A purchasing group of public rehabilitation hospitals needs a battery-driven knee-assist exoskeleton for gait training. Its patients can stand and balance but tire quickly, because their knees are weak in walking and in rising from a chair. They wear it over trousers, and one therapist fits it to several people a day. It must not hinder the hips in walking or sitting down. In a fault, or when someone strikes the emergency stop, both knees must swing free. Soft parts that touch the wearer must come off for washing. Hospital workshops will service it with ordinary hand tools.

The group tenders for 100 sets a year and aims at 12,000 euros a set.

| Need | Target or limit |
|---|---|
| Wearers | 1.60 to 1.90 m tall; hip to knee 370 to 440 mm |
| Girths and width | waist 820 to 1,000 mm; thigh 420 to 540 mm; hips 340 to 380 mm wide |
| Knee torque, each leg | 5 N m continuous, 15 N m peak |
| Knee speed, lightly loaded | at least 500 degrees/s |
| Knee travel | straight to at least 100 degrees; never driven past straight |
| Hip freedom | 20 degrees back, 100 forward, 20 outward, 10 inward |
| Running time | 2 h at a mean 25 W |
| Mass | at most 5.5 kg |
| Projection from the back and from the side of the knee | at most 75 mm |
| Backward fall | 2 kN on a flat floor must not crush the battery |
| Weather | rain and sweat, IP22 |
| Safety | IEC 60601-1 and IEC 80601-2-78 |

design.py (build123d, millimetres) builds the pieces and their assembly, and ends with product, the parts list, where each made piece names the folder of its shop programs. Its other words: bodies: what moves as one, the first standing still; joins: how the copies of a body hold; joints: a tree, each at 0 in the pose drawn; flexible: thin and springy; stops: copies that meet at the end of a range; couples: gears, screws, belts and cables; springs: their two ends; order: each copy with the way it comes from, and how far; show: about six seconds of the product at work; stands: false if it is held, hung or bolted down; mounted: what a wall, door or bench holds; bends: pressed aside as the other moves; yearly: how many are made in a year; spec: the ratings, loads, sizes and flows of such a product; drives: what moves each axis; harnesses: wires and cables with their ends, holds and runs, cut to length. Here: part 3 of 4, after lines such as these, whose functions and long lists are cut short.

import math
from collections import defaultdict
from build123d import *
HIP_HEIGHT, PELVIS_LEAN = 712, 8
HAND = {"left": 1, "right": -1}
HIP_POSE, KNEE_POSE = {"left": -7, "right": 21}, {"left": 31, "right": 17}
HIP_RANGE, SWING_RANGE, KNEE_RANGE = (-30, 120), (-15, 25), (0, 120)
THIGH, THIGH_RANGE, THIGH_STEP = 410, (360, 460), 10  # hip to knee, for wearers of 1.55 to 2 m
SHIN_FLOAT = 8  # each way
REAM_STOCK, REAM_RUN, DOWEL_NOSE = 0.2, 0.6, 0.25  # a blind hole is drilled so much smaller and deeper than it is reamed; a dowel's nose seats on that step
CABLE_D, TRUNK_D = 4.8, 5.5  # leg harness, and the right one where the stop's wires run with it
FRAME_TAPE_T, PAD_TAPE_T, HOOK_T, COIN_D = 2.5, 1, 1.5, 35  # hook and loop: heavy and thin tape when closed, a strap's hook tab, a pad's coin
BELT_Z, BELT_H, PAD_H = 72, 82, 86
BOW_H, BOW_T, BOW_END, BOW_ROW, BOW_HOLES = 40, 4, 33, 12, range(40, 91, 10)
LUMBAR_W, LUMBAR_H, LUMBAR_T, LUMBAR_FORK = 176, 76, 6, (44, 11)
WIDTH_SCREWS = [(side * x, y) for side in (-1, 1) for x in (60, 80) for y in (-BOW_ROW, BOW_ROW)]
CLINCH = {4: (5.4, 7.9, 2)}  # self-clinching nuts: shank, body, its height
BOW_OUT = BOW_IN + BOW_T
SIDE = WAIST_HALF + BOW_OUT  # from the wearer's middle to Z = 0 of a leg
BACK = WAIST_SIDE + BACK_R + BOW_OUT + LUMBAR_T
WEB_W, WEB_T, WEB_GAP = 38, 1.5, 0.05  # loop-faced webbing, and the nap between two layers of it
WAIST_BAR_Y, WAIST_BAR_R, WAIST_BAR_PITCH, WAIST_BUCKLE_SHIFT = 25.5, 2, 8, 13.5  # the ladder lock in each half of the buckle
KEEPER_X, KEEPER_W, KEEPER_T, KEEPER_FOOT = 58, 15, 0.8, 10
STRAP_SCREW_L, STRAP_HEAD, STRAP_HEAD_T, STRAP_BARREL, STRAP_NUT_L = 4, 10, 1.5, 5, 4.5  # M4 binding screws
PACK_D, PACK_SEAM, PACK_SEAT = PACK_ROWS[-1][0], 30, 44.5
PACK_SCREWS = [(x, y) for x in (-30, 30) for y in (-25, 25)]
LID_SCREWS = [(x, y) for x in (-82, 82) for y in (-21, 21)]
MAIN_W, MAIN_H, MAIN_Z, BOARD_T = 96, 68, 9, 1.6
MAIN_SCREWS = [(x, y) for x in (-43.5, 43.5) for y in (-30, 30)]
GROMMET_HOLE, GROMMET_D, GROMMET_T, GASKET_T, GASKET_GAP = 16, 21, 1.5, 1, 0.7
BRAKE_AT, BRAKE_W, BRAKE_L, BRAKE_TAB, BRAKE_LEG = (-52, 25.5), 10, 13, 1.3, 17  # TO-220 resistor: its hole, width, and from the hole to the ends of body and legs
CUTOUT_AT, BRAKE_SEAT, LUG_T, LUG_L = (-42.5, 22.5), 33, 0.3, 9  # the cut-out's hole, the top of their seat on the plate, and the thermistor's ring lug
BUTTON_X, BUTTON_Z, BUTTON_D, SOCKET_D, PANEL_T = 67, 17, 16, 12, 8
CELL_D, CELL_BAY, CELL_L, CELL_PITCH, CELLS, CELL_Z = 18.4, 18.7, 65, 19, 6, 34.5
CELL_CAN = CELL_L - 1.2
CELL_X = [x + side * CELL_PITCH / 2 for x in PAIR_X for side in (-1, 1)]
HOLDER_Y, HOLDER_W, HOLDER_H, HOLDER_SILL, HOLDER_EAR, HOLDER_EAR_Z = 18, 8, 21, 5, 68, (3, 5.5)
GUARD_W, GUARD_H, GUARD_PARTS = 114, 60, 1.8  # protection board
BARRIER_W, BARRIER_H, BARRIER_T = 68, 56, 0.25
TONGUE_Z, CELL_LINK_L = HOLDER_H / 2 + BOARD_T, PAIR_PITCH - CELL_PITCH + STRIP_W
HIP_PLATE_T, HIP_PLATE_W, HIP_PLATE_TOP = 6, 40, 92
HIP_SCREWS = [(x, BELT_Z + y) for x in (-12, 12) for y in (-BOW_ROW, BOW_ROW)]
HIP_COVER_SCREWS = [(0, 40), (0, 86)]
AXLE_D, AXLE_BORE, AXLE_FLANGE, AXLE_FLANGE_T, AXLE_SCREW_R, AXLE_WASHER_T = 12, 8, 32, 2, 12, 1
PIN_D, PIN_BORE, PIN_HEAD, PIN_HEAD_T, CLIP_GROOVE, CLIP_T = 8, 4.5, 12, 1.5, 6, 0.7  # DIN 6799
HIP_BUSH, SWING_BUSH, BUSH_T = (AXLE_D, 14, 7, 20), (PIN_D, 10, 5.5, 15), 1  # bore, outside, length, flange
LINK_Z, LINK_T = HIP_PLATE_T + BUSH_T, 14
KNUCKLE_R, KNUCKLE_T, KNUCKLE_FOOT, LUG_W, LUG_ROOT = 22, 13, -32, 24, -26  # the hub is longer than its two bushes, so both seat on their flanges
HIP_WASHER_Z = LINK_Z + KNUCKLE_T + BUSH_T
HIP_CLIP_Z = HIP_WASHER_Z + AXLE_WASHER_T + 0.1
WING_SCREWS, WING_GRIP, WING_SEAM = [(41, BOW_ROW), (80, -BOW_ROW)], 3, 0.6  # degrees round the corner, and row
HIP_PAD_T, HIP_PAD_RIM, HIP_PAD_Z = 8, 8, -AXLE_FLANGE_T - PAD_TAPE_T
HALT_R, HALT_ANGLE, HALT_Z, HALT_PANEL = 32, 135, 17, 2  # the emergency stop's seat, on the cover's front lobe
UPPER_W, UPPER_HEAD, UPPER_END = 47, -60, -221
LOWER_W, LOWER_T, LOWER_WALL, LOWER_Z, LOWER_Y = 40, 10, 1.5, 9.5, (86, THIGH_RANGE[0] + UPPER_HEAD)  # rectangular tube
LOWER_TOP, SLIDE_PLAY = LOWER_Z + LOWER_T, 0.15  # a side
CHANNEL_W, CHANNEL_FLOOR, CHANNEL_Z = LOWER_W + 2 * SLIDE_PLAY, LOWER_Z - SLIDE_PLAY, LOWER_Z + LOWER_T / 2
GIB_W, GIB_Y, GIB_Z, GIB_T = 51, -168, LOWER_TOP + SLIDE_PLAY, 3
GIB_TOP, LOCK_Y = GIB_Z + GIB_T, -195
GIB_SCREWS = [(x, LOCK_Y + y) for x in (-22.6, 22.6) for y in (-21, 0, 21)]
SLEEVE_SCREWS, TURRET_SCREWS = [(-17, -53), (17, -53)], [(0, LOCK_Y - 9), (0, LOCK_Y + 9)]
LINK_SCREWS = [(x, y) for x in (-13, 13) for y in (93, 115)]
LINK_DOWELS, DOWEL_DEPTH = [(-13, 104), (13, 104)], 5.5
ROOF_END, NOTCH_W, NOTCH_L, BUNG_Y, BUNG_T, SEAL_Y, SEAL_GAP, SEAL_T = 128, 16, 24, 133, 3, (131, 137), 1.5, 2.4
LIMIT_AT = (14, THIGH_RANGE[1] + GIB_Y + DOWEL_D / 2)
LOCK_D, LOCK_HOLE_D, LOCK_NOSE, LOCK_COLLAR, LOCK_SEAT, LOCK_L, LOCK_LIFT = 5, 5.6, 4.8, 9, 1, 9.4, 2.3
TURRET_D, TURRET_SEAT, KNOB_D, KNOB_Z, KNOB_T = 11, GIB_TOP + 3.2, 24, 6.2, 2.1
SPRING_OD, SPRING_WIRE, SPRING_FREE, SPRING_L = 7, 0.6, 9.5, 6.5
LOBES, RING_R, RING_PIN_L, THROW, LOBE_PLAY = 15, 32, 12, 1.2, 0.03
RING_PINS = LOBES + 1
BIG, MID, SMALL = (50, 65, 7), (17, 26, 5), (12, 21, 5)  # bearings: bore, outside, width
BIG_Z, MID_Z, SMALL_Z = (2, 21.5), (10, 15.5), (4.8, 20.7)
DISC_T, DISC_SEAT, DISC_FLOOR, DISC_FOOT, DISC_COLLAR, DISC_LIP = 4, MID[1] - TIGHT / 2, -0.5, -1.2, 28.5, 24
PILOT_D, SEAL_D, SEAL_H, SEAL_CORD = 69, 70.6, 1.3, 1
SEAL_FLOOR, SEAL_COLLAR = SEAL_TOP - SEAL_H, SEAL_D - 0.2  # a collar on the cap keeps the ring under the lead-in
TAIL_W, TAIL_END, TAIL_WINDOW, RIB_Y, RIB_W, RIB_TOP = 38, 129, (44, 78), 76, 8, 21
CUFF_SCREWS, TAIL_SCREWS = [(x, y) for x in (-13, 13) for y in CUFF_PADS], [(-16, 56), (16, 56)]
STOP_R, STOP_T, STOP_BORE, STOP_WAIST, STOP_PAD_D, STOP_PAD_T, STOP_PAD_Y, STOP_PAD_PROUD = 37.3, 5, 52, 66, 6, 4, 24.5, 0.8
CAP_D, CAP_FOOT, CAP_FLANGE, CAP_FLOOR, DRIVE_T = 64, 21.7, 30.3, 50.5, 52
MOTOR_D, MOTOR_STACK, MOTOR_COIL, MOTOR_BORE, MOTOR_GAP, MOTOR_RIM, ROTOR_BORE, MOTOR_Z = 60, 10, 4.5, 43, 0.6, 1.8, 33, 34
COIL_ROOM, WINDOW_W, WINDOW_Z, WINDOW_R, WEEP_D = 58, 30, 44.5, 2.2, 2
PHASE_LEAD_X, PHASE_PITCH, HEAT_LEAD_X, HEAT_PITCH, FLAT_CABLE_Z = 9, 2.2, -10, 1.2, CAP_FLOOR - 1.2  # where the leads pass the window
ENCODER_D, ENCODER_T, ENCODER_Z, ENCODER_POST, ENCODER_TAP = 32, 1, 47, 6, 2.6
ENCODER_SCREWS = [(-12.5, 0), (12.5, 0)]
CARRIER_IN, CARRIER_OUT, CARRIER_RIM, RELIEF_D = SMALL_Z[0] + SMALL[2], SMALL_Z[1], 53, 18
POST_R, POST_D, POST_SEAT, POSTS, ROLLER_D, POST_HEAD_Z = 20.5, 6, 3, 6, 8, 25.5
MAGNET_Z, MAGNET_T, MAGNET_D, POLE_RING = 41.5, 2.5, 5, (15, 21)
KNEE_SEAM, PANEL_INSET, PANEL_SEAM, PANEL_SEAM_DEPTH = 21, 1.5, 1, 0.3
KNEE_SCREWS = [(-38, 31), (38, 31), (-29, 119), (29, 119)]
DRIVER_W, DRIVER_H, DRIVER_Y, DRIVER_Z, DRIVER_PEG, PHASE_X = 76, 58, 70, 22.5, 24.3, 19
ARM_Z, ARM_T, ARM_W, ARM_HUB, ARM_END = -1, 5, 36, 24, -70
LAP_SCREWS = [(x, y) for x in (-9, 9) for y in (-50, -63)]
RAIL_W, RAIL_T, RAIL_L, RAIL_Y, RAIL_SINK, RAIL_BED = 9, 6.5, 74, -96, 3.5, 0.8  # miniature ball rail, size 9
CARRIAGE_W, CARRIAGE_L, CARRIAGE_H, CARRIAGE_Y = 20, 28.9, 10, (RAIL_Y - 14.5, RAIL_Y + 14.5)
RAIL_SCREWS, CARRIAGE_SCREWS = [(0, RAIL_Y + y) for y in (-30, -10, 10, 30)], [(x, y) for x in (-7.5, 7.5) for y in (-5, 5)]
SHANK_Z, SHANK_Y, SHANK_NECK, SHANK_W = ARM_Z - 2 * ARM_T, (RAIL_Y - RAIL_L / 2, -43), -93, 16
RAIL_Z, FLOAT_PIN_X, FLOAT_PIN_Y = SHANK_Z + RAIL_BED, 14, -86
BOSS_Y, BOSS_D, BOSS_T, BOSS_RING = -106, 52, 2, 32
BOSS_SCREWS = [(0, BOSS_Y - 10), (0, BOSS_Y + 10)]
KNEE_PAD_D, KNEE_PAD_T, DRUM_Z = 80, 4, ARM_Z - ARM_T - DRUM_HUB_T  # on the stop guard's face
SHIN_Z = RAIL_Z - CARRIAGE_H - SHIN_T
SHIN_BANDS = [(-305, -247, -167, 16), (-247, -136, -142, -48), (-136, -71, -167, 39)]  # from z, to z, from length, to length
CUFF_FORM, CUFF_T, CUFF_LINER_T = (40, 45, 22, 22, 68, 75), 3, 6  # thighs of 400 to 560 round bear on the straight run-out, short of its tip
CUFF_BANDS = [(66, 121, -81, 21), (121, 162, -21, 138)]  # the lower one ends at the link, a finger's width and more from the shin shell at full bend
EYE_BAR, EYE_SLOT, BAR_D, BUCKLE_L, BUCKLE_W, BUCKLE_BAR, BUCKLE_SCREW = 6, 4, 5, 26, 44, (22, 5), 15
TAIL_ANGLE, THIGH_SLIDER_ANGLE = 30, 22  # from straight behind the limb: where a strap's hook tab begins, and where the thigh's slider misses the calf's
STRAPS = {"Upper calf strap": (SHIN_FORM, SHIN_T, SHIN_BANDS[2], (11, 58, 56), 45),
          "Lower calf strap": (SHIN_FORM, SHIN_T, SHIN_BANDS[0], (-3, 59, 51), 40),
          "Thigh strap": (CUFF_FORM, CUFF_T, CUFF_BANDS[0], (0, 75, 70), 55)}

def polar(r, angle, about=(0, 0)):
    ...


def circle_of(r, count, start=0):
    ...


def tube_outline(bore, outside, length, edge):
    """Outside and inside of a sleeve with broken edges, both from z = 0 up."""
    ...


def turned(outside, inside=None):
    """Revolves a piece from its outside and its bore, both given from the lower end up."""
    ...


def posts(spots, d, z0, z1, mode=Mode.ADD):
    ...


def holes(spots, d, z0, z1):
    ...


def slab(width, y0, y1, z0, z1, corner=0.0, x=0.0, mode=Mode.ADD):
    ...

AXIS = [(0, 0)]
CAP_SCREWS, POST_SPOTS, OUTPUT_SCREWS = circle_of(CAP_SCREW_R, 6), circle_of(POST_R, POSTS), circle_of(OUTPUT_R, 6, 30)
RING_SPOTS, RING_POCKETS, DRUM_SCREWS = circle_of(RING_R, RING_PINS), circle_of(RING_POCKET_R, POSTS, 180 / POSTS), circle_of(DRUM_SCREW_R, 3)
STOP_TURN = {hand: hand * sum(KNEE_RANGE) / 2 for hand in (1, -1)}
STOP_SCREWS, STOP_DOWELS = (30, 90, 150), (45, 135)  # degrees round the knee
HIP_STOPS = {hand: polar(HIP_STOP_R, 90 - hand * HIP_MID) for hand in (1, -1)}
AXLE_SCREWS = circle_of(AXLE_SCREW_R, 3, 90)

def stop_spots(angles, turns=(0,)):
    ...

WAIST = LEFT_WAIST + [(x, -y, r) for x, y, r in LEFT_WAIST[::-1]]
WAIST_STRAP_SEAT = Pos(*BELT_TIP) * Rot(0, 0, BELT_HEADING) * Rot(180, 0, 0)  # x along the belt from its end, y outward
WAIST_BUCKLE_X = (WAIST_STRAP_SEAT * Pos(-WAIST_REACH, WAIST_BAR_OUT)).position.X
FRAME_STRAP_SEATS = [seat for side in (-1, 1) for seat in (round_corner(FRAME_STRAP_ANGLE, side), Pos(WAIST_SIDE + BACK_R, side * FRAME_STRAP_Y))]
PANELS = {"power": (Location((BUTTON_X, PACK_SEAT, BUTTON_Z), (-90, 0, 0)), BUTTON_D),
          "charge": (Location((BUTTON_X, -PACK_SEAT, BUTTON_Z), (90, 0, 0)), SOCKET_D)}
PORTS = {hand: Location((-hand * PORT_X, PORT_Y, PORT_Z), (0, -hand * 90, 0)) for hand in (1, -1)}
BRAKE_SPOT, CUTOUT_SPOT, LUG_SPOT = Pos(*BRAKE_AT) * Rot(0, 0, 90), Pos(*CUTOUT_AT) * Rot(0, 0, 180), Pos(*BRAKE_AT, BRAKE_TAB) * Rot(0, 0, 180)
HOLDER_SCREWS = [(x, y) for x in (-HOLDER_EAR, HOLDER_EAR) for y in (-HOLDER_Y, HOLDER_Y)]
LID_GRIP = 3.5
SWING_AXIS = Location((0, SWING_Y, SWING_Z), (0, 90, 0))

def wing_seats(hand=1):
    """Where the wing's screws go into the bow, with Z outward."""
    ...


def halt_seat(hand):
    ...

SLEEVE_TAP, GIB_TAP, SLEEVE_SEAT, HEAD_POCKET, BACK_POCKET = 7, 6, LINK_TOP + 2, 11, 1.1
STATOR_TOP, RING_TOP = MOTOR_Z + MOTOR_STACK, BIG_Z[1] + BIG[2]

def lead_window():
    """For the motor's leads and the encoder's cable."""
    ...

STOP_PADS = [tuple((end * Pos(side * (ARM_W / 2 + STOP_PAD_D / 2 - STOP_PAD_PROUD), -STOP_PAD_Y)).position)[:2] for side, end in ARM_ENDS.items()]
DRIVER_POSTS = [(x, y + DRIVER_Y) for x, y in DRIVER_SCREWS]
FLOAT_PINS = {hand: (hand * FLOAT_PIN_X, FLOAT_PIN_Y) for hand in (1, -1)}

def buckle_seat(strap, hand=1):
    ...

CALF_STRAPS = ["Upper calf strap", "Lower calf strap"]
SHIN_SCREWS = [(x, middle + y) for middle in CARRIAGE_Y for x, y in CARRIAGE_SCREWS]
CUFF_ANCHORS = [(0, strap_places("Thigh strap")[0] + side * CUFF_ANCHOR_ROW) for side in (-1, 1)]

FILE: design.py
def make_shim(bore, outside, thickness):
    with BuildPart() as shim:
        posts(AXIS, outside, 0, thickness)
        holes(AXIS, bore, 0, thickness)
    return shim.part


def make_clinch_nut(d):
    shank, body, height = CLINCH[d]
    with BuildPart() as nut:
        turned([(shank, -0.9), (shank, 0), (body, 0), (body, height)], [(d, -0.9), (d, height)])
    return nut.part


def make_bush(bore, outside, length, flange):
    with BuildPart() as bush:
        turned([(outside - 0.6, BUSH_T - length), (outside, BUSH_T - length + 0.7), (outside, 0), (flange, 0), (flange, BUSH_T)], [(bore + 0.02, BUSH_T - length), (bore + 0.02, BUSH_T)])
    return bush.part


def rail_bar(length, play=0.0):
    half = [(RAIL_W / 2, -play), (RAIL_W / 2, 2.9), (3.7, 3.8), (3.7, 4.4), (RAIL_W / 2, 5.2), (RAIL_W / 2, RAIL_T + play)]  # waisted between the ball tracks
    with BuildPart() as bar:
        with BuildSketch(Plane.XZ):
            Polygon(*[(x + play, z) for x, z in half], *[(-x - play, z) for x, z in half[::-1]], align=None)
        extrude(amount=length / 2, both=True)
    return bar.part


def make_shin_rail():
    bar, spots = rail_bar(RAIL_L), [(x, y - RAIL_Y) for x, y in RAIL_SCREWS]
    with BuildPart() as rail:
        add(bar)
        holes(spots, 3.5, 0, RAIL_T)
        holes(spots, 6, RAIL_T - RAIL_SINK, RAIL_T)
    return rail.part


def make_shin_carriage():
    track = rail_bar(CARRIAGE_L, 0.15)
    with BuildPart() as carriage:
        slab(CARRIAGE_W, 5 - CARRIAGE_L / 2, CARRIAGE_L / 2 - 5, 2, CARRIAGE_H)
        slab(CARRIAGE_W - 0.6, -CARRIAGE_L / 2, CARRIAGE_L / 2, 2, CARRIAGE_H - 0.4)  # end caps
        add(track, mode=Mode.SUBTRACT)
        holes(CARRIAGE_SCREWS, 3, CARRIAGE_H - 3, CARRIAGE_H)
    return carriage.part

def make_port_grommet():  # its skin is pierced for the harness
    with BuildPart() as grommet:
        turned([(GROMMET_D - 1, -GROMMET_T - 2), (GROMMET_D, -GROMMET_T), (GROMMET_HOLE, -GROMMET_T), (GROMMET_HOLE, 0), (GROMMET_D, 0), (GROMMET_D - 1, 2)],
               [(12, -GROMMET_T - 2), (12, 1.2), (TRUNK_D, 1.2), (TRUNK_D, 2)])
    return grommet.part


def make_link_seal():  # as stuck on: the knee covers squeeze it by over a third
    with BuildPart() as seal:
        slab(LOWER_W + 2 * SEAL_T, *SEAL_Y, LOWER_Z - SEAL_T, LOWER_TOP + SEAL_T)
        slab(LOWER_W, *SEAL_Y, LOWER_Z, LOWER_TOP, mode=Mode.SUBTRACT)
    return seal.part


def make_brake_resistor():  # TO-220
    with BuildPart() as resistor:
        slab(BRAKE_W, -3, BRAKE_L, 0, BRAKE_TAB)
        slab(BRAKE_W, 3.7, BRAKE_L, 0, 4.5)
        for side in (-1, 1):
            slab(0.8, BRAKE_L, BRAKE_LEG, 2.5, 3, x=side * 2.54)
        holes(AXIS, 3.6, 0, BRAKE_TAB)
    return resistor.part


def make_thermal_cutout():  # TO-220
    return make_brake_resistor()


def make_brake_thermistor():  # in a ring lug
    with BuildPart() as lug:
        posts(AXIS, 5.5, 0, LUG_T)
        slab(2.6, 0, LUG_L, 0, LUG_T)
        slab(2.6, LUG_L / 2, LUG_L, 0, 2.4, 0.6)
        holes(AXIS, 3.2, 0, LUG_T)
    return lug.part


def make_board_barrier():  # between the cell taps and the main board
    with BuildPart() as barrier:
        slab(BARRIER_W, -BARRIER_H / 2, BARRIER_H / 2, -BARRIER_T, 0, 3)
    return barrier.part


def make_lead_potting():  # fills the cap's window round the leads
    window = lead_window()
    with BuildPart() as potting:
        extrude(window, -CAP_D)
        posts(AXIS, CAP_D, 0, DRIVE_T, Mode.INTERSECT)
        holes(AXIS, COIL_ROOM, 0, DRIVE_T)
        with BuildSketch(Plane.XZ):
            for x, z, width, height in ((PHASE_LEAD_X, ENCODER_Z, 3 * PHASE_PITCH, PHASE_PITCH), (HEAT_LEAD_X, ENCODER_Z, 2 * HEAT_PITCH, HEAT_PITCH), (0, FLAT_CABLE_Z, 5, 0.5)):
                with Locations((x, z)):
                    SlotOverall(width, height)
        extrude(amount=-CAP_D, mode=Mode.SUBTRACT)
    return potting.part


def make_inner_ring(bore, outside, width):
    with BuildPart() as ring:
        turned([(bore + (outside - bore) / 3, 0), (bore + (outside - bore) / 3, width)], [(bore + 0.6, 0), (bore, 0.3), (bore, width - 0.3), (bore + 0.6, width)])
    return ring.part


def make_outer_ring(bore, outside, width):  # with its balls and seals
    lip, seal = outside - (outside - bore) * 0.3, bore + (outside - bore) / 3 + 0.1
    with BuildPart() as ring:
        turned(tube_outline(lip, outside, width, 0.3)[0], [(lip, 0), (lip, 0.3), (seal, 0.3), (seal, width - 0.3), (lip, width - 0.3), (lip, width)])
    return ring.part


def make_housing_seal():
    with BuildPart() as seal:
        Torus((PILOT_D + SEAL_D) / 4, SEAL_CORD / 2)
    return seal.part


def make_motor_stack():
    with BuildPart() as stack:
        posts(AXIS, MOTOR_D, 0, MOTOR_STACK)
        holes(AXIS, MOTOR_BORE, 0, MOTOR_STACK)
        with PolarLocations(MOTOR_BORE / 2, 18):
            Box(2.4, 1.2, 2 * MOTOR_STACK, mode=Mode.SUBTRACT)  # slot mouths between the teeth
    return stack.part


def make_motor_windings():
    outer, inner = MOTOR_D - 2 * MOTOR_RIM, MOTOR_BORE + 2.6
    with BuildPart() as windings:
        for z in (-MOTOR_COIL, MOTOR_STACK):
            posts(AXIS, outer, z, z + MOTOR_COIL)
            holes(AXIS, inner, z, z + MOTOR_COIL)
        ends = windings.edges().filter_by(GeomType.CIRCLE).group_by(Axis.Z)
        chamfer(ends[0] + ends[-1], MOTOR_COIL * 0.3)
        with Locations((0, 0, -MOTOR_COIL), (0, 0, MOTOR_STACK + MOTOR_COIL)):
            with PolarLocations((outer + inner) / 4, 18):
                Box((outer - inner) / 2 + 2, 0.9, MOTOR_COIL * 1.5, mode=Mode.SUBTRACT)  # between the coils
    return windings.part


def make_motor_rotor():
    outer = MOTOR_BORE - 2 * MOTOR_GAP
    with BuildPart() as rotor:
        posts(AXIS, outer, -2, MOTOR_STACK + 2)
        holes(AXIS, ROTOR_BORE, -2, MOTOR_STACK + 2)
        with PolarLocations(outer / 2, 20):
            Box((outer - ROTOR_BORE) * 0.55, 0.5, 3 * MOTOR_STACK, mode=Mode.SUBTRACT)  # between the magnets
    return rotor.part


def make_pole_ring():
    with BuildPart() as ring:
        turned(*tube_outline(*POLE_RING, MAGNET_T, 0.2))
    return ring.part


def make_angle_magnet():
    with BuildPart() as magnet:
        turned(tube_outline(0, MAGNET_D, MAGNET_T, 0.2)[0])
    return magnet.part


def make_thermal_pad():  # as fitted: the board squeezes it by a quarter
    with BuildPart() as pad:
        slab(TAIL_W - 2, RIB_Y - RIB_W / 2, RIB_Y + RIB_W / 2, RIB_TOP, DRIVER_Z, 2)
    return pad.part


def make_cell():  # 18650
    with BuildPart() as cell:
        turned([*tube_outline(0, CELL_D, CELL_CAN, 0.4)[0], (6.6, CELL_CAN), (6.6, CELL_L)])
    return cell.part


def make_insulating_ring():  # keeps the strip off the can's rim round the plus pole
    with BuildPart() as ring:
        posts(AXIS, 17.5, 0, 0.3)
        holes(AXIS, 9.5, 0, 0.3)
    return ring.part


def make_protection_board():
    with BuildPart() as guard:
        slab(GUARD_W, -GUARD_H / 2, GUARD_H / 2, 0, BOARD_T, 2)
        with Locations((-20, 0, -GUARD_PARTS / 2)):
            with GridLocations(10, 14, 3, 2):
                Box(6.5, 9, GUARD_PARTS)  # switching transistors
        with Locations((22, 0, -0.6)):
            Box(10, 6, 1.2)  # cell monitor
    return guard.part


BUTTON_DEPTH, BUTTON_TAB, BUTTON_TRAVEL, SOCKET_DEPTH, SOCKET_TAB, TAB_PITCH = 26, 7, 2.5, 14, 4.5, 4
BUTTON_TABS = {"NC": (-TAB_PITCH, 0), "NO": (0, 0), "C": (TAB_PITCH, 0), "A": (0, TAB_PITCH), "K": (0, -TAB_PITCH)}  # A and K: the light ring
HALT_D, HALT_COLLAR, HALT_HEAD, HALT_RISE, HALT_TRAVEL, HALT_THREAD, HALT_NUT_H, HALT_DEPTH, HALT_TAB = 16, 20, 30, 27, 4, 9.5, 4, 28, 6
HALT_TABS = {"11": (-4.4, -6.7), "12": (-4.4, 6.7), "21": (4.4, -6.7), "22": (4.4, 6.7)}  # two break contacts


def make_button_body():
    with BuildPart() as body:
        turned([(BUTTON_D - 2, -BUTTON_DEPTH), (BUTTON_D - 2, -15), (BUTTON_D, -15), (BUTTON_D, 0), (18, 0), (18, 1.2), (16.4, 2)])
        holes(AXIS, 12.1, -2 - BUTTON_TRAVEL, 2)
        with Locations(*[(x, y, -BUTTON_DEPTH - BUTTON_TAB / 2) for x, y in BUTTON_TABS.values()]):
            Box(0.5, 2.8, BUTTON_TAB)
    return body.part


def make_button():
    with BuildPart() as button:
        turned([(12, -2), (12, 2), (11.4, 2.3)])
    return button.part


def make_halt_body():
    with BuildPart() as body:
        turned([(HALT_D, -HALT_THREAD), (HALT_D, 0), (HALT_COLLAR, 0), (HALT_COLLAR, 4), (HALT_COLLAR - 2, 5)])
        holes(AXIS, 13.3, 0, 5)
    return body.part


def make_halt_head():
    with BuildPart() as head:
        posts(AXIS, HALT_HEAD, HALT_RISE - 14, HALT_RISE)
        fillet(head.edges().group_by(Axis.Z)[-1], 7)
        fillet(head.edges().group_by(Axis.Z)[0], 1.5)
        posts(AXIS, 13, HALT_TRAVEL + 0.2, HALT_RISE - 2)
    return head.part


def make_halt_nut():
    ends = -HALT_PANEL - HALT_NUT_H, -HALT_PANEL
    with BuildPart() as nut:
        posts(AXIS, HALT_COLLAR, *ends)
        holes(circle_of(HALT_COLLAR / 2, 12), 2, *ends)
        holes(AXIS, HALT_D, *ends)
    return nut.part


def make_halt_contacts():
    with BuildPart() as contacts:
        slab(HALT_COLLAR, -HALT_COLLAR / 2, HALT_COLLAR / 2, -HALT_THREAD - 6, -HALT_THREAD, 2)
        slab(17.3, -8.9, 8.9, -HALT_DEPTH, -HALT_THREAD)
        with Locations(*[(x, y, -HALT_DEPTH - HALT_TAB / 2) for x, y in HALT_TABS.values()]):
            Box(2.8, 0.5, HALT_TAB)
    return contacts.part


def make_panel_nut(d, height):
    with BuildPart() as nut:
        with BuildSketch():
            RegularPolygon(d / 2 + 1, 6, major_radius=False, rotation=30)
            Circle(d / 2, mode=Mode.SUBTRACT)
        extrude(amount=-height)
    return nut.part


def make_charge_socket():  # for a 5.5 x 2.5 barrel plug
    with BuildPart() as socket:
        turned([(SOCKET_D, -SOCKET_DEPTH), (SOCKET_D, 0), (13.8, 0), (13.8, 1.5), (12.8, 2)])
        holes(AXIS, 6.3, -8, 2)
        posts(AXIS, 2.45, -8, 1)
        with Locations(*[(k * TAB_PITCH, 0, -SOCKET_DEPTH - SOCKET_TAB / 2) for k in (-1, 0, 1)]):
            Box(0.4, 2.2, SOCKET_TAB)
    return socket.part


SIDE_RELEASE_BUCKLE_STRAP = 38  # width of the strap
SIDE_RELEASE_BUCKLE_W = 43.5  # width
SIDE_RELEASE_BUCKLE_H = 8.5  # thickness
SIDE_RELEASE_BUCKLE_L = 71  # length, closed
SIDE_RELEASE_BUCKLE_SOCKET = 49  # length of the socket
SIDE_RELEASE_BUCKLE_POCKET = 30.6  # depth of the pocket for the prongs
SIDE_RELEASE_BUCKLE_SLOT = 4  # length of a strap slot
SIDE_RELEASE_BUCKLE_BAR = 4  # width of a strap bar
SIDE_RELEASE_BUCKLE_WALL = 1.5  # wall over the prongs
SIDE_RELEASE_BUCKLE_RING = 7.5  # length of the socket's closed mouth


def ladder_lock(x):
    """Two strap slots, with the locking bar between them."""
    with Locations((x, 0, SIDE_RELEASE_BUCKLE_H / 2)):
        Box(2 * SIDE_RELEASE_BUCKLE_SLOT + SIDE_RELEASE_BUCKLE_BAR, SIDE_RELEASE_BUCKLE_STRAP + 0.2, 3 * SIDE_RELEASE_BUCKLE_H, mode=Mode.SUBTRACT)
        Cylinder(WAIST_BAR_R, SIDE_RELEASE_BUCKLE_STRAP + 2, rotation=(90, 0, 0))


def make_side_release_buckle_socket():
    deep = SIDE_RELEASE_BUCKLE_POCKET
    with BuildPart() as socket:
        with BuildSketch():
            with Locations((-SIDE_RELEASE_BUCKLE_SOCKET / 2, 0)):
                RectangleRounded(SIDE_RELEASE_BUCKLE_SOCKET, SIDE_RELEASE_BUCKLE_W, 0.1 * SIDE_RELEASE_BUCKLE_W)
            for side in (-1, 1):  # bays where fingers reach the prongs
                with Locations((-SIDE_RELEASE_BUCKLE_RING - 0.45 * (deep - SIDE_RELEASE_BUCKLE_RING), side * SIDE_RELEASE_BUCKLE_W * 0.62)):
                    Ellipse(0.42 * (deep - SIDE_RELEASE_BUCKLE_RING), 0.27 * SIDE_RELEASE_BUCKLE_W, mode=Mode.SUBTRACT)
        extrude(amount=SIDE_RELEASE_BUCKLE_H)
        with BuildSketch(Plane.XZ):  # side view: thinner towards the strap
            Polygon((0, 0), (0, SIDE_RELEASE_BUCKLE_H), (-deep * 0.7, SIDE_RELEASE_BUCKLE_H), (-SIDE_RELEASE_BUCKLE_SOCKET, 0.72 * SIDE_RELEASE_BUCKLE_H), (-SIDE_RELEASE_BUCKLE_SOCKET, 0.28 * SIDE_RELEASE_BUCKLE_H), (-deep * 0.7, 0), align=None)
        extrude(amount=SIDE_RELEASE_BUCKLE_W, both=True, mode=Mode.INTERSECT)
        fillet(socket.faces().sort_by(Axis.Z)[-1].edges() + socket.faces().sort_by(Axis.Z)[0].edges(), 0.06 * SIDE_RELEASE_BUCKLE_H)
        with Locations((-deep / 2, 0, SIDE_RELEASE_BUCKLE_H / 2)):
            Box(deep, 0.84 * SIDE_RELEASE_BUCKLE_W, SIDE_RELEASE_BUCKLE_H - 2 * SIDE_RELEASE_BUCKLE_WALL, mode=Mode.SUBTRACT)
        with Locations((-SIDE_RELEASE_BUCKLE_RING - 0.43 * (deep - SIDE_RELEASE_BUCKLE_RING), 0, SIDE_RELEASE_BUCKLE_H / 2)):  # the windows at the sides
            Box(0.86 * (deep - SIDE_RELEASE_BUCKLE_RING), SIDE_RELEASE_BUCKLE_W + 1, SIDE_RELEASE_BUCKLE_H - 2 * SIDE_RELEASE_BUCKLE_WALL, mode=Mode.SUBTRACT)
        ladder_lock(-WAIST_BAR_Y - WAIST_BUCKLE_SHIFT)
    return socket.part


def make_side_release_buckle_plug():
    tip, base = SIDE_RELEASE_BUCKLE_POCKET - 1, SIDE_RELEASE_BUCKLE_L - SIDE_RELEASE_BUCKLE_SOCKET
    arm, thick = 0.42 * SIDE_RELEASE_BUCKLE_W - 0.2, 0.09 * SIDE_RELEASE_BUCKLE_W
    with BuildPart() as plug:
        with BuildSketch(Plane.XY.offset(SIDE_RELEASE_BUCKLE_WALL + 0.2)):
            for side in (-1, 1):  # prongs, each with a shoulder behind the socket's mouth
                with BuildLine():
                    Polyline((1, side * (arm - thick)), (1, side * arm), (-SIDE_RELEASE_BUCKLE_RING - 0.2, side * arm), (-SIDE_RELEASE_BUCKLE_RING - 0.2, side * SIDE_RELEASE_BUCKLE_W / 2))
                    Spline((-SIDE_RELEASE_BUCKLE_RING - 0.2, side * SIDE_RELEASE_BUCKLE_W / 2), (-0.5 * (SIDE_RELEASE_BUCKLE_RING + tip), side * 0.47 * SIDE_RELEASE_BUCKLE_W), (-tip, side * 0.24 * SIDE_RELEASE_BUCKLE_W))
                    Polyline((-tip, side * 0.24 * SIDE_RELEASE_BUCKLE_W), (-tip, side * 0.17 * SIDE_RELEASE_BUCKLE_W), (-0.5 * (SIDE_RELEASE_BUCKLE_RING + tip), side * (arm - thick)), (1, side * (arm - thick)))
                make_face()
            with Locations((1 - tip * 0.42, 0)):
                Rectangle(tip * 0.84, 0.12 * SIDE_RELEASE_BUCKLE_W)  # the guide between them
        extrude(amount=SIDE_RELEASE_BUCKLE_H - 2 * SIDE_RELEASE_BUCKLE_WALL - 0.4)
        with BuildSketch(Plane.XZ):  # side view of the half that stays outside
            Polygon((0.1, 0), (0.1, SIDE_RELEASE_BUCKLE_H), (0.2 * base, SIDE_RELEASE_BUCKLE_H), (base, 0.7 * SIDE_RELEASE_BUCKLE_H), (base, 0.3 * SIDE_RELEASE_BUCKLE_H), (0.2 * base, 0), align=None)
        extrude(amount=SIDE_RELEASE_BUCKLE_W / 2, both=True)
        fillet(plug.edges().group_by(Axis.X)[-1].filter_by(Axis.Z), 0.1 * SIDE_RELEASE_BUCKLE_W)
        ladder_lock(WAIST_BAR_Y - WAIST_BUCKLE_SHIFT)
    return plug.part


# ---------------------------------------------------------------- Where each copy sits, what holds it, and when it goes in
places, bodies = defaultdict(list), defaultdict(list)
joins, joints, stops, bends, couples, springs, drives, order, harnesses = ([] for _ in range(9))
FLIP, OUT, IN, UP, DOWN = Rot(180, 0, 0), (0, 0, 1), (0, 0, -1), (0, 1, 0), (0, -1, 0)
PELVIS = Pos(0, 0, HIP_HEIGHT) * Rot(0, -PELVIS_LEAN, 0)
BELT = PELVIS * Pos(0, 0, BELT_Z)
PACK = BELT * Plane.YZ.offset(BACK).location
BRAKE, CUTOUT, LUG = PACK * BRAKE_SPOT, PACK * CUTOUT_SPOT, PACK * LUG_SPOT
HIP = {side: PELVIS * Rot(0, 0, 90 - 90 * hand) * Rot(90, 0, 0) * Pos(0, 0, SIDE) for side, hand in HAND.items()}
LINK = {side: HIP[side] * Rot(0, 0, -hand * HIP_POSE[side]) for side, hand in HAND.items()}
KNEE = {side: LINK[side] * Pos(0, -THIGH) for side in HAND}
SHANK = {side: KNEE[side] * Rot(0, 0, hand * KNEE_POSE[side]) for side, hand in HAND.items()}
HALT = HIP["right"] * halt_seat(HAND["right"])


def point(frame, *xyz):
    return [round(v, 4) for v in (frame * Pos(*xyz)).position]


def way(frame, xyz):
    return [round(v, 6) for v in ((frame * Pos(*xyz)).position - frame.position).normalized()]


def put(piece, body, *spots):
    """Adds copies of a piece to a body, and gives their names."""
    names = [f"{piece}-{len(places[piece]) + k + 1}" for k in range(len(spots))]
    places[piece] += spots
    bodies[body] += names
    return names


def pattern(frame, spots, z, turn=Location()):
    return [frame * Pos(x, y, z) * turn for x, y in spots]


def bearing(name, spot, inner_body, outer_body):
    return put(f"{name} inner ring", inner_body, spot) + put(f"{name} outer ring", outer_body, spot)


def step(copies, frame, side=OUT, travel=60):
    return {"put": copies, "from": way(frame, side), "travel": travel}


def join(copies, to, how):
    joins.extend([copy, to[0], how] for copy in copies)
    return copies


def pair(copies, others, how):
    joins.extend([copy, other, how] for copy, other in zip(copies, others))
    return copies


def from_behind(copies, seat, back, frame, side):
    """A panel part's nut or block comes in from the side, behind it."""
    return {"put": copies, "path": [[back * v for v in way(seat, IN)], [50 * v for v in way(frame, side)]]}


def group(name, first, *steps):
    order.append({"group": name, "steps": [{"put": first}, *steps]})
    return ["@" + name]


def joint(name, kind, on, moves, frame, axis, **more):
    joints.append({"name": name, "type": kind, "on": on, "moves": moves, "at": point(frame, 0, 0, 0), "axis": way(frame, axis), **more})


# Pads, liners and, once its four frame straps are unscrewed, the belt peel off for washing and to reach the screws under them: the hook half of each tape is stuck to the metal, the loop half is sewn to the belt or stuck to the foam
# Straps keep their round shape: from about 100 degrees of knee bend, thigh and calf straps meet and flatten with the leg
def lay_out_frame():
    plate, case = put("Lumbar plate", "belt", PACK), put("Pack case", "belt", PACK)
    power, charge = (PACK * PANELS[name][0] for name in ("power", "charge"))
    joint("power button", "slide", "belt", "power button", power, IN, range=[0, BUTTON_TRAVEL])
    pack = group("pack", case,
                 step(join(put("Insert M4", "belt", *pattern(PACK, PACK_SCREWS, 0, FLIP)), case, "press"), PACK, IN, 15),
                 step(join(put("Insert M2.5", "belt", *pattern(PACK, MAIN_SCREWS, MAIN_Z), *pattern(PACK, LID_SCREWS, PACK_SEAM)), case, "press"), PACK),
                 *[step(put("Port grommet", "belt", PACK * port), PACK * port, OUT, 15) for port in PORTS.values()],
                 step(put("Button body", "belt", power) + put("Button", "power button", power), power, OUT, 45), from_behind(put("Button nut", "belt", power * Pos(0, 0, -PANEL_T)), power, 28, PACK, OUT),
                 step(put("Charge socket", "belt", charge), charge, OUT, 45), from_behind(put("Socket nut", "belt", charge * Pos(0, 0, -PANEL_T)), charge, 13, PACK, OUT),
                 step(put("Main board", "belt", PACK * Pos(0, 0, MAIN_Z)), PACK),
                 step(put("Cap screw M2.5x6", "belt", *pattern(PACK, MAIN_SCREWS, MAIN_Z + BOARD_T)), PACK))
    order.extend([{"put": plate}, step(join(put("Clinch nut M4", "belt", *pattern(PACK, WIDTH_SCREWS, 0)), plate, "press"), PACK, OUT, 10),
                  step(put("Thermal cut-out", "belt", CUTOUT), PACK, OUT, 10), step(put("Cap screw M3x6", "belt", CUTOUT * Pos(0, 0, BRAKE_TAB)), PACK, OUT, 10),
                  step(put("Hip bow", "belt", BELT, BELT * FLIP), PACK, IN, 20), step(put("Button screw M4x12", "belt", *pattern(PACK, WIDTH_SCREWS, -LUMBAR_T - BOW_T, FLIP)), PACK, IN, 20),
                  step(pack, PACK, OUT, 30), step(put("Button screw M4x12", "belt", *pattern(PACK, PACK_SCREWS, -LUMBAR_T, FLIP)), PACK, IN, 20),
                  step(put("Brake resistor", "belt", BRAKE), PACK, OUT, 40), step(put("Brake thermistor", "belt", LUG), PACK, OUT, 40),
                  step(put("Cap screw M3x6", "belt", LUG * Pos(0, 0, LUG_T)), PACK, OUT, 40)])


def lay_out_belt():
    belt, halves = put("Waist belt", "belt", BELT), (BELT, BELT * FLIP)
    tapes = pair(join(put("Frame tape", "belt", *[half * Pos(*WAIST[2][:2]) for half in halves]), belt, "sew"), ["Hip bow-1", "Hip bow-2"], "glue")
    front = BELT * Plane((WAIST_BUCKLE_X + SIDE_RELEASE_BUCKLE_H / 2, WAIST_BUCKLE_SHIFT, 0), (0, 1, 0), (-1, 0, 0)).location
    buckle = put("Waist buckle socket", "belt", front) + put("Waist buckle plug", "belt", front)
    straps = join(put("Waist strap", "belt", *[half * WAIST_STRAP_SEAT for half in halves]), belt, "sew")
    keepers = join(put("Waist keeper", "belt", *[seat * Pos(KEEPER_X, 0) for seat in places["Waist strap"]]), belt, "sew")
    padded = group("padded belt", belt, step(join(put("Waist pad", "belt", BELT), belt, "glue"), BELT, OUT, 100), step(tapes, BELT, OUT, 70))
    order.extend([step(padded, BELT, OUT, 110), step(buckle, BELT, (-1, 0, 0), 30), {"put": straps, "in_place": "threaded"}, {"put": keepers, "in_place": "threaded"}])
    for k, seat in enumerate(FRAME_STRAP_SEATS):
        lap, loop = BELT * seat * Pos(BOW_OUT, 0) * Rot(0, 90, 0), put("Frame strap", "belt", BELT * seat * Rot(90, 0, 0))
        join(join(loop, belt, "sew"), [f"Hip bow-{1 + k // 2}"], "tie")
        order.extend([step(put("Strap nut", "belt", lap), lap, OUT, 10), {"put": loop, "in_place": "threaded"}, step(put("Strap screw", "belt", lap * Pos(0, 0, STRAP_NUT_L)), lap, OUT, 10)])


def lay_out_hip_covers(side, hand):
    hip, title = HIP[side], side.title()
    wing, shield = put(f"{title} belt wing", "belt", hip), put(f"{title} hip cover", "belt", hip)
    fitted = group("stop cover", shield, *lay_out_halt()) if side == "right" else shield
    order.extend([step(wing, hip, (hand, 0, 1), 40), *[step(put("Cap screw M3x6", "belt", hip * seat * Pos(0, 0, WING_GRIP)), hip * seat, OUT, 35) for seat in wing_seats(hand)],
                  step(fitted, hip, OUT, 100), step(put("Button screw M3x8", "belt", *pattern(hip, HIP_COVER_SCREWS, HIP_PLATE_T + 3)), hip)])


def lay_out_battery():
    lid = put("Pack lid", "belt", PACK)
    holders = put("Cell holder", "belt", *pattern(PACK, [(0, -HOLDER_Y), (0, HOLDER_Y)], CELL_Z))
    cells = join(put("Cell", "belt", *[PACK * Pos(x, 0, CELL_Z) * Rot(90 if k % 2 else -90, 0, 0) * Pos(0, 0, -CELL_L / 2) for k, x in enumerate(CELL_X)]), holders, "glue")
    join(cells, holders[1:], "glue")
    rings = pair(put("Insulating ring", "belt", *[spot * Pos(0, 0, CELL_CAN) for spot in places["Cell"]]), cells, "glue")
    ends = [PACK * Pos(x + CELL_PITCH / 2, 0, CELL_Z) * Rot(0, 0, 180 * k) * Pos(0, CELL_L / 2) for k, x in enumerate(CELL_X[:-1])]
    links, tabs = put("Cell link", "belt", *ends), put("Cell end tab", "belt", *[PACK * Pos(x, -CELL_L / 2, CELL_Z) * Rot(0, 0, 180) for x in (CELL_X[0], CELL_X[-1])])
    guard = put("Protection board", "belt", PACK * Pos(0, 0, CELL_Z - TONGUE_Z))
    joins.extend([strip, cell, "weld"] for strip, cell in [*zip(links, cells), *zip(links, cells[1:]), *zip(tabs, cells[::CELLS - 1])])  # spot welds
    join(links + tabs, guard, "solder")
    barrier = join(put("Board barrier", "belt", PACK * Pos(0, 0, CELL_Z - TONGUE_Z - GUARD_PARTS)), guard, "glue")
    battery = group("battery", holders[:1], step(cells, PACK, DOWN, 70), step(holders[1:], PACK, UP, 30), step(rings[::2], PACK, UP, 10), step(rings[1::2], PACK, DOWN, 10),
                    step(guard, PACK, IN, 20), step(links[::2], PACK, UP, 20), step(links[1::2] + tabs, PACK, DOWN, 20), step(barrier, PACK, IN, 10))
    cassette = group("battery lid", lid, step(join(put("Insert M2.5", "belt", *pattern(PACK, HOLDER_SCREWS, CELL_Z + HOLDER_EAR_Z[1], FLIP)), lid, "press"), PACK, IN, 20),
                     step(battery, PACK, IN, 30), step(put("Cap screw M2.5x6", "belt", *pattern(PACK, HOLDER_SCREWS, CELL_Z + HOLDER_EAR_Z[0], FLIP)), PACK, IN, 30))
    order.extend([step(put("Lid gasket", "belt", PACK), PACK, OUT, 10), step(cassette, PACK), step(put("Cap screw M2.5x8", "belt", *pattern(PACK, LID_SCREWS, PACK_SEAM + LID_GRIP)), PACK, OUT, 30)])


def lay_out_drive(side, hand):
    knee, out = KNEE[side], SHANK[side]
    spin = knee * Rot(0, 0, -LOBES * hand * KNEE_POSE[side])
    thigh, shank, rotor = f"{side} thigh", f"{side} shank", f"{side} rotor"
    housing, cap = put("Ring housing", thigh, knee), put("Motor cap", thigh, knee)
    shaft, hub = put("Eccentric shaft", rotor, spin), put("Rotor hub", rotor, spin)
    halves = put("Output carrier", shank, out), put("Carrier ring", shank, out)
    pins = put("Output pin", shank, *pattern(out, POST_SPOTS, CARRIER_IN - POST_SEAT))
    rollers = put("Output roller", shank, *pattern(out, POST_SPOTS, CARRIER_IN + 0.2))  # each turns on its pin
    ring = put("Dowel 4x12", thigh, *pattern(knee, RING_SPOTS, BIG_Z[0] + BIG[2]))
    joint(f"{side} knee", "hinge", thigh, shank, knee * Pos(0, 0, MID_Z[1]), (0, 0, hand), range=[a - KNEE_POSE[side] for a in KNEE_RANGE])
    joint(rotor, "hinge", thigh, rotor, knee * Pos(0, 0, MID_Z[1]), (0, 0, hand))
    onto_shaft, carriers, gears = [], [], []
    for k, (name, throw, end, middle) in enumerate((("inner", THROW, IN, OUT), ("outer", -THROW, OUT, IN))):
        body = f"{side} {name} disc"
        centre = knee * Pos(*polar(throw, -LOBES * hand * KNEE_POSE[side]), MID_Z[k]) * Rot(0, 0, hand * KNEE_POSE[side] + 180 * k)
        disc, rings = put("Cycloid disc", body, centre * Pos(0, 0, MID[2] / 2) * Rot(180 * k, 0, 0) * Pos(0, 0, -DISC_T / 2)), bearing("Disc bearing", centre, rotor, body)
        small, big = bearing("Shaft bearing", out * Pos(0, 0, SMALL_Z[k]), rotor, shank), bearing("Output bearing", knee * Pos(0, 0, BIG_Z[k]), shank, thigh)
        pair([*rings, small[0], big[0]], shaft + disc + shaft + halves[k], "press")
        if name == "inner":  # retaining compound holds the inner bearings; the outer ones slide in their seats
            pair([small[1], big[1]], halves[k] + housing, "glue")
        onto_shaft += [step(group(body, disc, step(rings, knee, middle, 15)), knee, end, 30), step(small, knee, end, 30)]
        carriers.append(group(f"{side} {name} carrier", halves[k], step(big, knee, end, 20)))
        gears += disc
        joint(body, "hinge", rotor, body, centre * Pos(0, 0, MID[2] / 2), (0, 0, hand))
        couples.append({"follows": body, "drive": f"{side} knee", "ratio": RING_PINS, "between": [disc[0], rollers[0]]})
    couples.append({"follows": rotor, "drive": f"{side} knee", "ratio": -LOBES, "between": [gears[0], rollers[1]]})  # the ratio comes from the lobes on the ring pins; the rollers pass it on
    crank = group(f"{side} crank", shaft, *onto_shaft)
    magnets = join(put("Motor rotor", rotor, spin * Pos(0, 0, MOTOR_Z)), hub, "glue")
    wheel = group(f"{side} magnet wheel", join(hub, shaft, "press"), step(magnets, knee), step(join(put("Pole ring", rotor, spin * Pos(0, 0, MAGNET_Z)), hub, "glue"), knee))
    stator = join(put("Motor stack", thigh, knee * Pos(0, 0, MOTOR_Z)), cap, "glue") + put("Motor windings", thigh, knee * Pos(0, 0, MOTOR_Z))
    bell = group(f"{side} cap", cap, step(put("Encoder board", thigh, knee * Pos(0, 0, ENCODER_Z)), knee, IN), step(put("Cap screw M2x3", thigh, *pattern(knee, ENCODER_SCREWS, ENCODER_Z, FLIP)), knee, IN), step(stator, knee, IN),
                 {"put": join(put("Lead potting", thigh, knee), cap, "glue"), "in_place": "poured"})
    rod = join(put("Encoder rod", shank, out), halves[0], "glue")
    pointer = group(f"{side} rod", rod, step(join(put("Angle magnet", shank, out * Pos(0, 0, MAGNET_Z)), rod, "glue"), knee, OUT, 10))
    seat = knee * Rot(0, 0, STOP_TURN[hand])
    plate, arm, cover = put("Stop plate", thigh, seat), put("Output arm", shank, out), put("Knee inner cover", thigh, knee)
    pads = join(put("Stop pad", thigh, *pattern(seat, STOP_PADS, -STOP_T)), plate, "glue")
    stops.extend({"joint": f"{side} knee", "at": a - KNEE_POSE[side], "between": arm + plate} for a in KNEE_RANGE)
    bends.extend([pad, arm[0]] for pad in pads)
    tray = group(f"{side} knee tray", cover, step(join(put("Insert M2.5", thigh, *pattern(knee, DRIVER_POSTS, DRIVER_Z)), cover, "press"), knee, OUT, 15))
    # 0.5 and 1.4 N m at the motor, 15 to 1, 80% efficient; 1800 rpm on 21.6 V
    drives.append({"joint": f"{side} knee", "by": [stator[0], magnets[0]], "rated": 6, "peak": 16.8, "speed": 720, "brake": False})
    return group(f"{side} drive", housing,
                 step(join(put("Dowel 4x10", thigh, *pattern(knee, LINK_DOWELS, LOWER_Z - DOWEL_DEPTH - DOWEL_NOSE)), housing, "press"), knee),
                 step(join(put("Dowel 4x10", thigh, *pattern(seat, stop_spots(STOP_DOWELS), DOWEL_DEPTH + DOWEL_NOSE, FLIP)), housing, "press"), knee, IN, 20),
                 step(carriers[0], knee), step(pins, knee), step(rollers, knee), step(crank, knee), step(ring, knee), step(carriers[1], knee),
                 step(put("Cap screw M3x25", shank, *pattern(out, POST_SPOTS, POST_HEAD_Z)), knee), step(wheel, knee), step(pointer, knee, IN),
                 step(put("Bearing shim", thigh, knee * Pos(0, 0, RING_TOP)), knee), step(put("Housing seal", thigh, knee * Pos(0, 0, SEAL_FLOOR + SEAL_H / 2)), knee), step(bell, knee),
                 step(put("Cap screw M3x8", thigh, *pattern(knee, CAP_SCREWS, CAP_FLANGE)), knee),
                 step(tray, knee, IN), step(put("Sunk screw M3x8", thigh, *pattern(knee, TAIL_SCREWS, 0, FLIP)), knee, IN, 20),
                 step(plate, knee, IN, 20), step(put("Sunk screw M3x10", thigh, *pattern(seat, stop_spots(STOP_SCREWS), -STOP_T, FLIP)), knee, IN, 20), step(pads, knee, IN, 20),
                 step(arm, knee, IN, 20), step(put("Sunk screw M4x14", shank, *pattern(out, OUTPUT_SCREWS, ARM_Z - ARM_T, FLIP)), knee, IN, 20),
                 step(put("Stop guard", shank, out), knee, IN, 20), step(put("Sunk screw M2.5x6", shank, *pattern(out, DRUM_SCREWS, DRUM_Z, FLIP)), knee, IN, 20))


def lay_out_strap(strap, body, cuff, hand):
    """Gives the steps that fit the buckle, and those that fit the strap."""
    _, thickness, _, limb, _ = STRAPS[strap]
    seat, lay = cuff * buckle_seat(strap, hand), on_band(cuff, STRAPS[strap][2], hand)
    buckle = put("Buckle base", body, seat) + put("Buckle clasp", body, seat)
    screws = put("Sunk screw M3x6", body, *pattern(seat, [(0, -BUCKLE_SCREW), (0, BUCKLE_SCREW)], -thickness, FLIP))
    webbing, middle = join(put(strap, body, lay), buckle[1:], "sew"), lay * Pos(*limb[:2])
    slider = join(put("Strap slider", body, middle * Rot(0, 0, 0 if strap in CALF_STRAPS else THIGH_SLIDER_ANGLE) * Pos(limb[2], 0)), webbing, "clamp")
    hook = join(put(strap.replace("strap", "hook"), body, middle * Rot(0, 0, TAIL_ANGLE)), webbing, "sew")
    return [step(buckle, seat, OUT, 25), step(screws, seat, IN, 15)], [step(slider, lay, (1, 0, 0), 15), {"put": webbing, "in_place": "threaded"}, {"put": hook, "in_place": "threaded"}]


def on_band(cuff, band, hand):
    return cuff * Pos(0, 0, (band[0] + band[1]) / 2) * Rot(0, 90 - 90 * hand, 0)

def taped(tapes, metal, soft):
    return join(join(tapes, metal, "glue"), soft, "glue")


def lay_out_halt():
    """Gives the steps that fit the emergency stop in its cover."""
    joint("emergency stop", "slide", "belt", "emergency stop", HALT * Pos(0, 0, HALT_TRAVEL + 0.5), IN, range=[0, HALT_TRAVEL])
    return [step(put("Stop button body", "belt", HALT) + put("Stop button head", "emergency stop", HALT), HALT, OUT, 20),
            from_behind(put("Stop button nut", "belt", HALT), HALT, 12, HIP["right"], IN), from_behind(put("Stop button contacts", "belt", HALT), HALT, 5, HIP["right"], IN)]


def lay_out_leg(side, hand):
    hip, link, knee, out, title, n = HIP[side], LINK[side], KNEE[side], SHANK[side], side.title(), 1 if hand > 0 else 2
    knuckle_body, upper_body, thigh, shank, shin, lock = (f"{side} {name}" for name in ("knuckle", "upper link", "thigh", "shank", "shin", "lock pin"))
    cross = link * SWING_AXIS

    plate, knuckle = put("Hip plate", "belt", hip), put("Hip knuckle", knuckle_body, link)
    axle, stop_pin = join(put("Hip pin", "belt", hip), plate, "press"), join(put("Dowel 6x10", "belt", *pattern(hip, [HIP_STOPS[hand]], 10, FLIP)), plate, "press")
    bushes = [("Hip bush", link * Pos(0, 0, LINK_Z) * FLIP), ("Hip bush", link * Pos(0, 0, LINK_Z + KNUCKLE_T)), ("Swing bush", cross * Pos(0, 0, LUG_W / 2)), ("Swing bush", cross * FLIP * Pos(0, 0, LUG_W / 2))]
    bushed = group(knuckle_body, knuckle, *[step(join(put(bush, knuckle_body, spot), knuckle, "press"), spot, OUT, 20) for bush, spot in bushes])
    pivot = group(f"{side} pivot", plate, step(stop_pin, hip, IN, 15), step(axle, hip, IN, 30), step(put("Sunk screw M3x8", "belt", *pattern(hip, AXLE_SCREWS, -AXLE_FLANGE_T, FLIP)), hip, IN, 15),
                  step(bushed, hip, OUT, 25), step(put("Hip washer", "belt", hip * Pos(0, 0, HIP_WASHER_Z)), hip, OUT, 10), step(join(put("Circlip", "belt", hip * Pos(0, 0, HIP_CLIP_Z)), axle, "snap"), hip, OUT, 10))
    order.extend([step(pivot, hip, OUT, 20), step(put("Button screw M4x10", "belt", *pattern(hip, HIP_SCREWS, -BOW_T, FLIP)), hip, IN, 20)])
    joint(f"{side} hip", "hinge", "belt", knuckle_body, hip * Pos(0, 0, LINK_Z + KNUCKLE_T / 2), (0, 0, -hand), range=[a - HIP_POSE[side] for a in HIP_RANGE], holds_by="load")  # it swings freely; the wearer's thigh holds it so
    stops.extend({"joint": f"{side} hip", "at": a - HIP_POSE[side], "between": knuckle + stop_pin} for a in HIP_RANGE)

    upper, gib, lower = put("Upper thigh link", upper_body, link), put("Link gib", upper_body, link), put("Lower thigh link", thigh, knee)
    seat = link * Pos(0, LOCK_Y, GIB_TOP)
    pin, spring, sleeve = put("Lock pin", lock, seat), put("Lock spring", upper_body, seat * Pos(0, 0, LOCK_SEAT)), put("Link cover", upper_body, link)
    limit = join(put("Dowel 4x12", thigh, *pattern(knee, [LIMIT_AT], LOWER_Z)), lower, "press")
    tube = group(f"{side} tube", lower, step(limit, knee, OUT, 15), step(join(put("Link bung", thigh, knee * Pos(0, BUNG_Y, CHANNEL_Z) * Rot(90, 0, 0)), lower, "glue"), knee, DOWN, 55),
                 {"put": join(put("Link seal", thigh, knee), lower, "glue"), "in_place": "wound"})
    telescope = group(f"{side} thigh link", upper, step(tube, link, OUT, 20), step(gib, link, OUT, 10), step(put("Sunk screw M2.5x8", upper_body, *pattern(link, GIB_SCREWS, GIB_TOP)), link, OUT, 15))
    swing_pin = put("Swing pin", upper_body, cross * Pos(0, 0, -UPPER_W / 2 - PIN_HEAD_T))
    order.extend([step(telescope, link, DOWN, 30), step(swing_pin, cross, IN), step(join(put("Pin clip", upper_body, cross * Pos(0, 0, UPPER_W / 2 + 0.1)), swing_pin, "snap"), cross, (-1, 0, 0), 20),
                  step(pin, link, OUT, 15), step(spring, link, OUT, 15), step(sleeve, link, OUT, 30), step(put("Button screw M3x8", upper_body, *pattern(link, SLEEVE_SCREWS, SLEEVE_SEAT)), link, OUT, 20),
                  step(put("Cap screw M2.5x6", upper_body, *pattern(link, TURRET_SCREWS, TURRET_SEAT)), link, OUT, 15),
                  step(put("Lock knob", lock, seat), link, OUT, 10), step(put("Sunk screw M2.5x8", lock, seat * Pos(0, 0, LOCK_L + KNOB_T)), link, OUT, 15)])
    other = next(name for name in HAND if name != side)
    joint(f"{side} swing", "hinge", knuckle_body, upper_body, cross, IN, range=list(SWING_RANGE), holds_by="load", after={f"{other} swing": SWING_RANGE[1]})  # the wearer's thigh moves it; inward, the other leg makes way
    stops.extend({"joint": f"{side} swing", "at": a, "between": upper + knuckle} for a in SWING_RANGE)
    joint(f"{side} length", "slide", upper_body, thigh, link * Pos(0, LOCK_Y, CHANNEL_Z), DOWN, range=[length - THIGH for length in THIGH_RANGE], holds_by=pin + lower, after={lock: LOCK_LIFT})
    stops.extend({"joint": f"{side} length", "at": length - THIGH, "between": meet} for length, meet in zip(THIGH_RANGE, (lower + upper, limit + gib)))
    joint(lock, "slide", upper_body, lock, seat * Pos(0, 0, -GIB_T / 2), OUT, range=[0, LOCK_LIFT])
    stops.extend([{"joint": lock, "at": 0, "between": pin + gib}, {"joint": lock, "at": LOCK_LIFT, "between": pin + sleeve}])
    springs.append({"copy": spring[0], "from": [lock, point(seat, 0, 0, LOCK_SEAT)], "to": [upper_body, point(seat, 0, 0, LOCK_SEAT + SPRING_L)]})

    drive = lay_out_drive(side, hand)
    cover = put("Knee outer cover", thigh, knee)
    dome = group(f"{side} knee cover", cover, step(join(put("Insert M2.5", thigh, *pattern(knee, KNEE_SCREWS, KNEE_SEAM, FLIP)), cover, "press"), knee, IN, 15),
                 step(join(put("Cap gasket", thigh, knee * Pos(0, 0, DRIVE_T)), cover, "glue"), knee, IN, 40))
    pad = put("Hip pad", "belt", hip * Pos(0, 0, HIP_PAD_Z - HIP_PAD_T / 2) * Rot(0, 90 - 90 * hand, 0))
    order.extend([step(drive, knee, IN), step(put("Button screw M5x8", thigh, *pattern(knee, LINK_SCREWS, LOWER_Z + LOWER_WALL)), knee),
                  step(join(put("Thermal pad", thigh, knee), [f"Ring housing-{n}"], "glue"), knee), step(put("Driver board", thigh, knee * Pos(0, DRIVER_Y, DRIVER_Z)), knee),
                  step(put("Cap screw M2.5x6", thigh, *pattern(knee, DRIVER_POSTS, DRIVER_Z + BOARD_T)), knee), step(dome, knee),
                  step(put("Cap screw M2.5x8", thigh, *pattern(knee, KNEE_SCREWS, KNEE_SEAM - LID_GRIP, FLIP)), knee, IN, 35),
                  step(taped(put("Pad coin", "belt", hip * Pos(0, 0, -AXLE_FLANGE_T)), axle, pad), hip, IN, 10), step(pad, hip, IN, 20)])

    cuff = knee * Pos(0, 0, -CUFF_T) * Rot(-90, 0, 0)
    shell, liner = put(f"{title} thigh shell", thigh, cuff), put(f"{title} thigh liner", thigh, cuff)
    buckle, threading = lay_out_strap("Thigh strap", thigh, cuff, hand)
    tapes = taped(put("Thigh liner tape", thigh, on_band(cuff, CUFF_BANDS[1], hand)) + put("Pad coin", thigh, knee * Pos(0, sum(CUFF_BANDS[1][:2]) / 2, -CUFF_T)), shell, liner)
    order.extend([step(group(f"{side} thigh cuff", shell, *buckle), knee, IN, 10), step(put("Sunk screw M4x10", thigh, *pattern(knee, CUFF_SCREWS, -CUFF_T, FLIP)), knee, IN, 25),
                  *threading, step(put("Strap screw", thigh, *pattern(knee, CUFF_ANCHORS, -CUFF_T - WEB_T, FLIP)), knee, IN, 10), step(tapes, knee, UP, 80), step(liner, knee, UP, 130)])

    rail, cuff = out * Pos(0, 0, RAIL_Z) * Rot(0, 180, 0), out * Pos(0, 0, SHIN_Z) * Rot(-90, 0, 0)
    bar, shell, liner = put("Shank link", shank, out), put(f"{title} shin shell", shin, cuff), put(f"{title} shin liner", shin, cuff)
    float_pin = join(put("Dowel 4x16", shank, *pattern(out, [FLOAT_PINS[hand]], SHANK_Z + ARM_T, FLIP)), bar, "press")
    slide = group(f"{side} shin slide", bar, step(float_pin, out, IN, 20), step(put("Shin rail", shank, rail * Pos(0, RAIL_Y)), out, IN, 20), step(put("Cap screw M3x6", shank, *pattern(rail, RAIL_SCREWS, RAIL_T - RAIL_SINK)), out, IN, 15),
                  *[step(put("Shin carriage", shin, rail * Pos(0, y)), out, DOWN, RAIL_L) for y in CARRIAGE_Y[::-1]])
    (high, high_strap), (low, low_strap) = (lay_out_strap(strap, shin, cuff, hand) for strap in CALF_STRAPS)
    tapes, pad = taped(put("Shin liner tape", shin, *[on_band(cuff, band, hand) for band in SHIN_BANDS[::2]]), shell, liner), put("Knee pad", shank, out * Pos(0, 0, DRUM_Z - PAD_TAPE_T - KNEE_PAD_T))
    order.extend([step(slide, out, IN, 15), step(put("Sunk screw M4x10", shank, *pattern(out, LAP_SCREWS, ARM_Z)), out),
                  step(group(f"{side} shin cuff", shell, *high, *low), out, IN, 10), step(put("Sunk screw M3x5", shin, *pattern(out, SHIN_SCREWS, SHIN_Z, FLIP)), out, IN, 15),
                  step(put("Shin cap", shank, out), out, OUT, 20), step(put("Sunk screw M3x5", shank, *pattern(out, BOSS_SCREWS, SHANK_Z + ARM_T + BOSS_T)), out, OUT, 15),
                  step(tapes, out, DOWN, 250), step(liner, out, DOWN, 250), *high_strap, *low_strap,
                  step(taped(put("Pad coin", shank, out * Pos(0, 0, DRUM_Z)), [f"Stop guard-{n}"], pad), out, IN, 10), step(pad, out, IN, 15)])
    joint(f"{side} float", "slide", shank, shin, rail * Pos(0, RAIL_Y, RAIL_T / 2), DOWN, range=[-SHIN_FLOAT, SHIN_FLOAT], holds_by="load")  # it slides freely; the wearer's shin holds it so
    stops.extend({"joint": f"{side} float", "at": end, "between": float_pin + shell} for end in (-SHIN_FLOAT, SHIN_FLOAT))


# ---------------------------------------------------------------- Wiring
# VBAT            six cells in series behind the protection board, 21.6 V (24.6 V full), fused 12 A slow, as its AWG16 lead bears: battery lead to the main board
# VCHARGE         24.6 V 2 A from the charger, which leaves the cells room for braking, fused 3 A: charge lead
# VLEFT, VRIGHT   switched by the power button, fused 7 A slow each, 2.5 A rated and 12 A peak for half a second: leg harnesses, with CAN, to the driver boards
# +12V, +3V3      made on the boards, 0.6 A: gate drivers; controllers, inertial sensors and encoders
# Brake resistor  takes 1.7 A from the main board's chopper above 26 V, when the cells refuse what the knees give back: brake lead, through the cut-out beside it, which opens at 50 C
# Its thermistor  on the resistor's tab, read by the controller, which fades the braking and can open a second transistor behind the chopper's: brake sensor lead
# Knee motor      5.5 A rated, 16 A peak, from the driver's three half bridges, each through a transistor that ENABLE holds closed: motor lead; the thermistor in its winding: thermistor lead
# Knee encoder, rotor Hall sensors and the cap's thermistor, on the encoder board: flat cable to the driver's controller
# Power button    its make contact turns the power transistor on; its light ring shows state and charge: power lead
# Emergency stop  two break contacts, in the right leg's harness: one opens ENABLE, so all gates are off and the knees swing free; the other turns the power transistor off.
#                 ENABLE comes from a latch that the watchdog, a driver's fault or a loss of power clears, so releasing the stop starts nothing.
def lead(copy, by, frame, at, out, pitch):
    return {"on": copy, "by": by, "at": point(frame, *at), "out": way(frame, out), "row": way(frame, (1, 0, 0)), "pitch": pitch}


def tabs(copy, frame, spots, depth):
    return {"on": copy, "by": "solder", "at": point(frame, 0, 0, -depth), "out": way(frame, IN), "pins": {name: point(frame, *spot, -depth) for name, spot in spots.items()}}


def socket(board_copy, ref, **more):
    return {"board": board_copy, "ref": ref, **more}


def hold(copy, frame, at, along, **more):
    return {"by": copy, "at": point(frame, *at), "along": way(frame, along), **more}
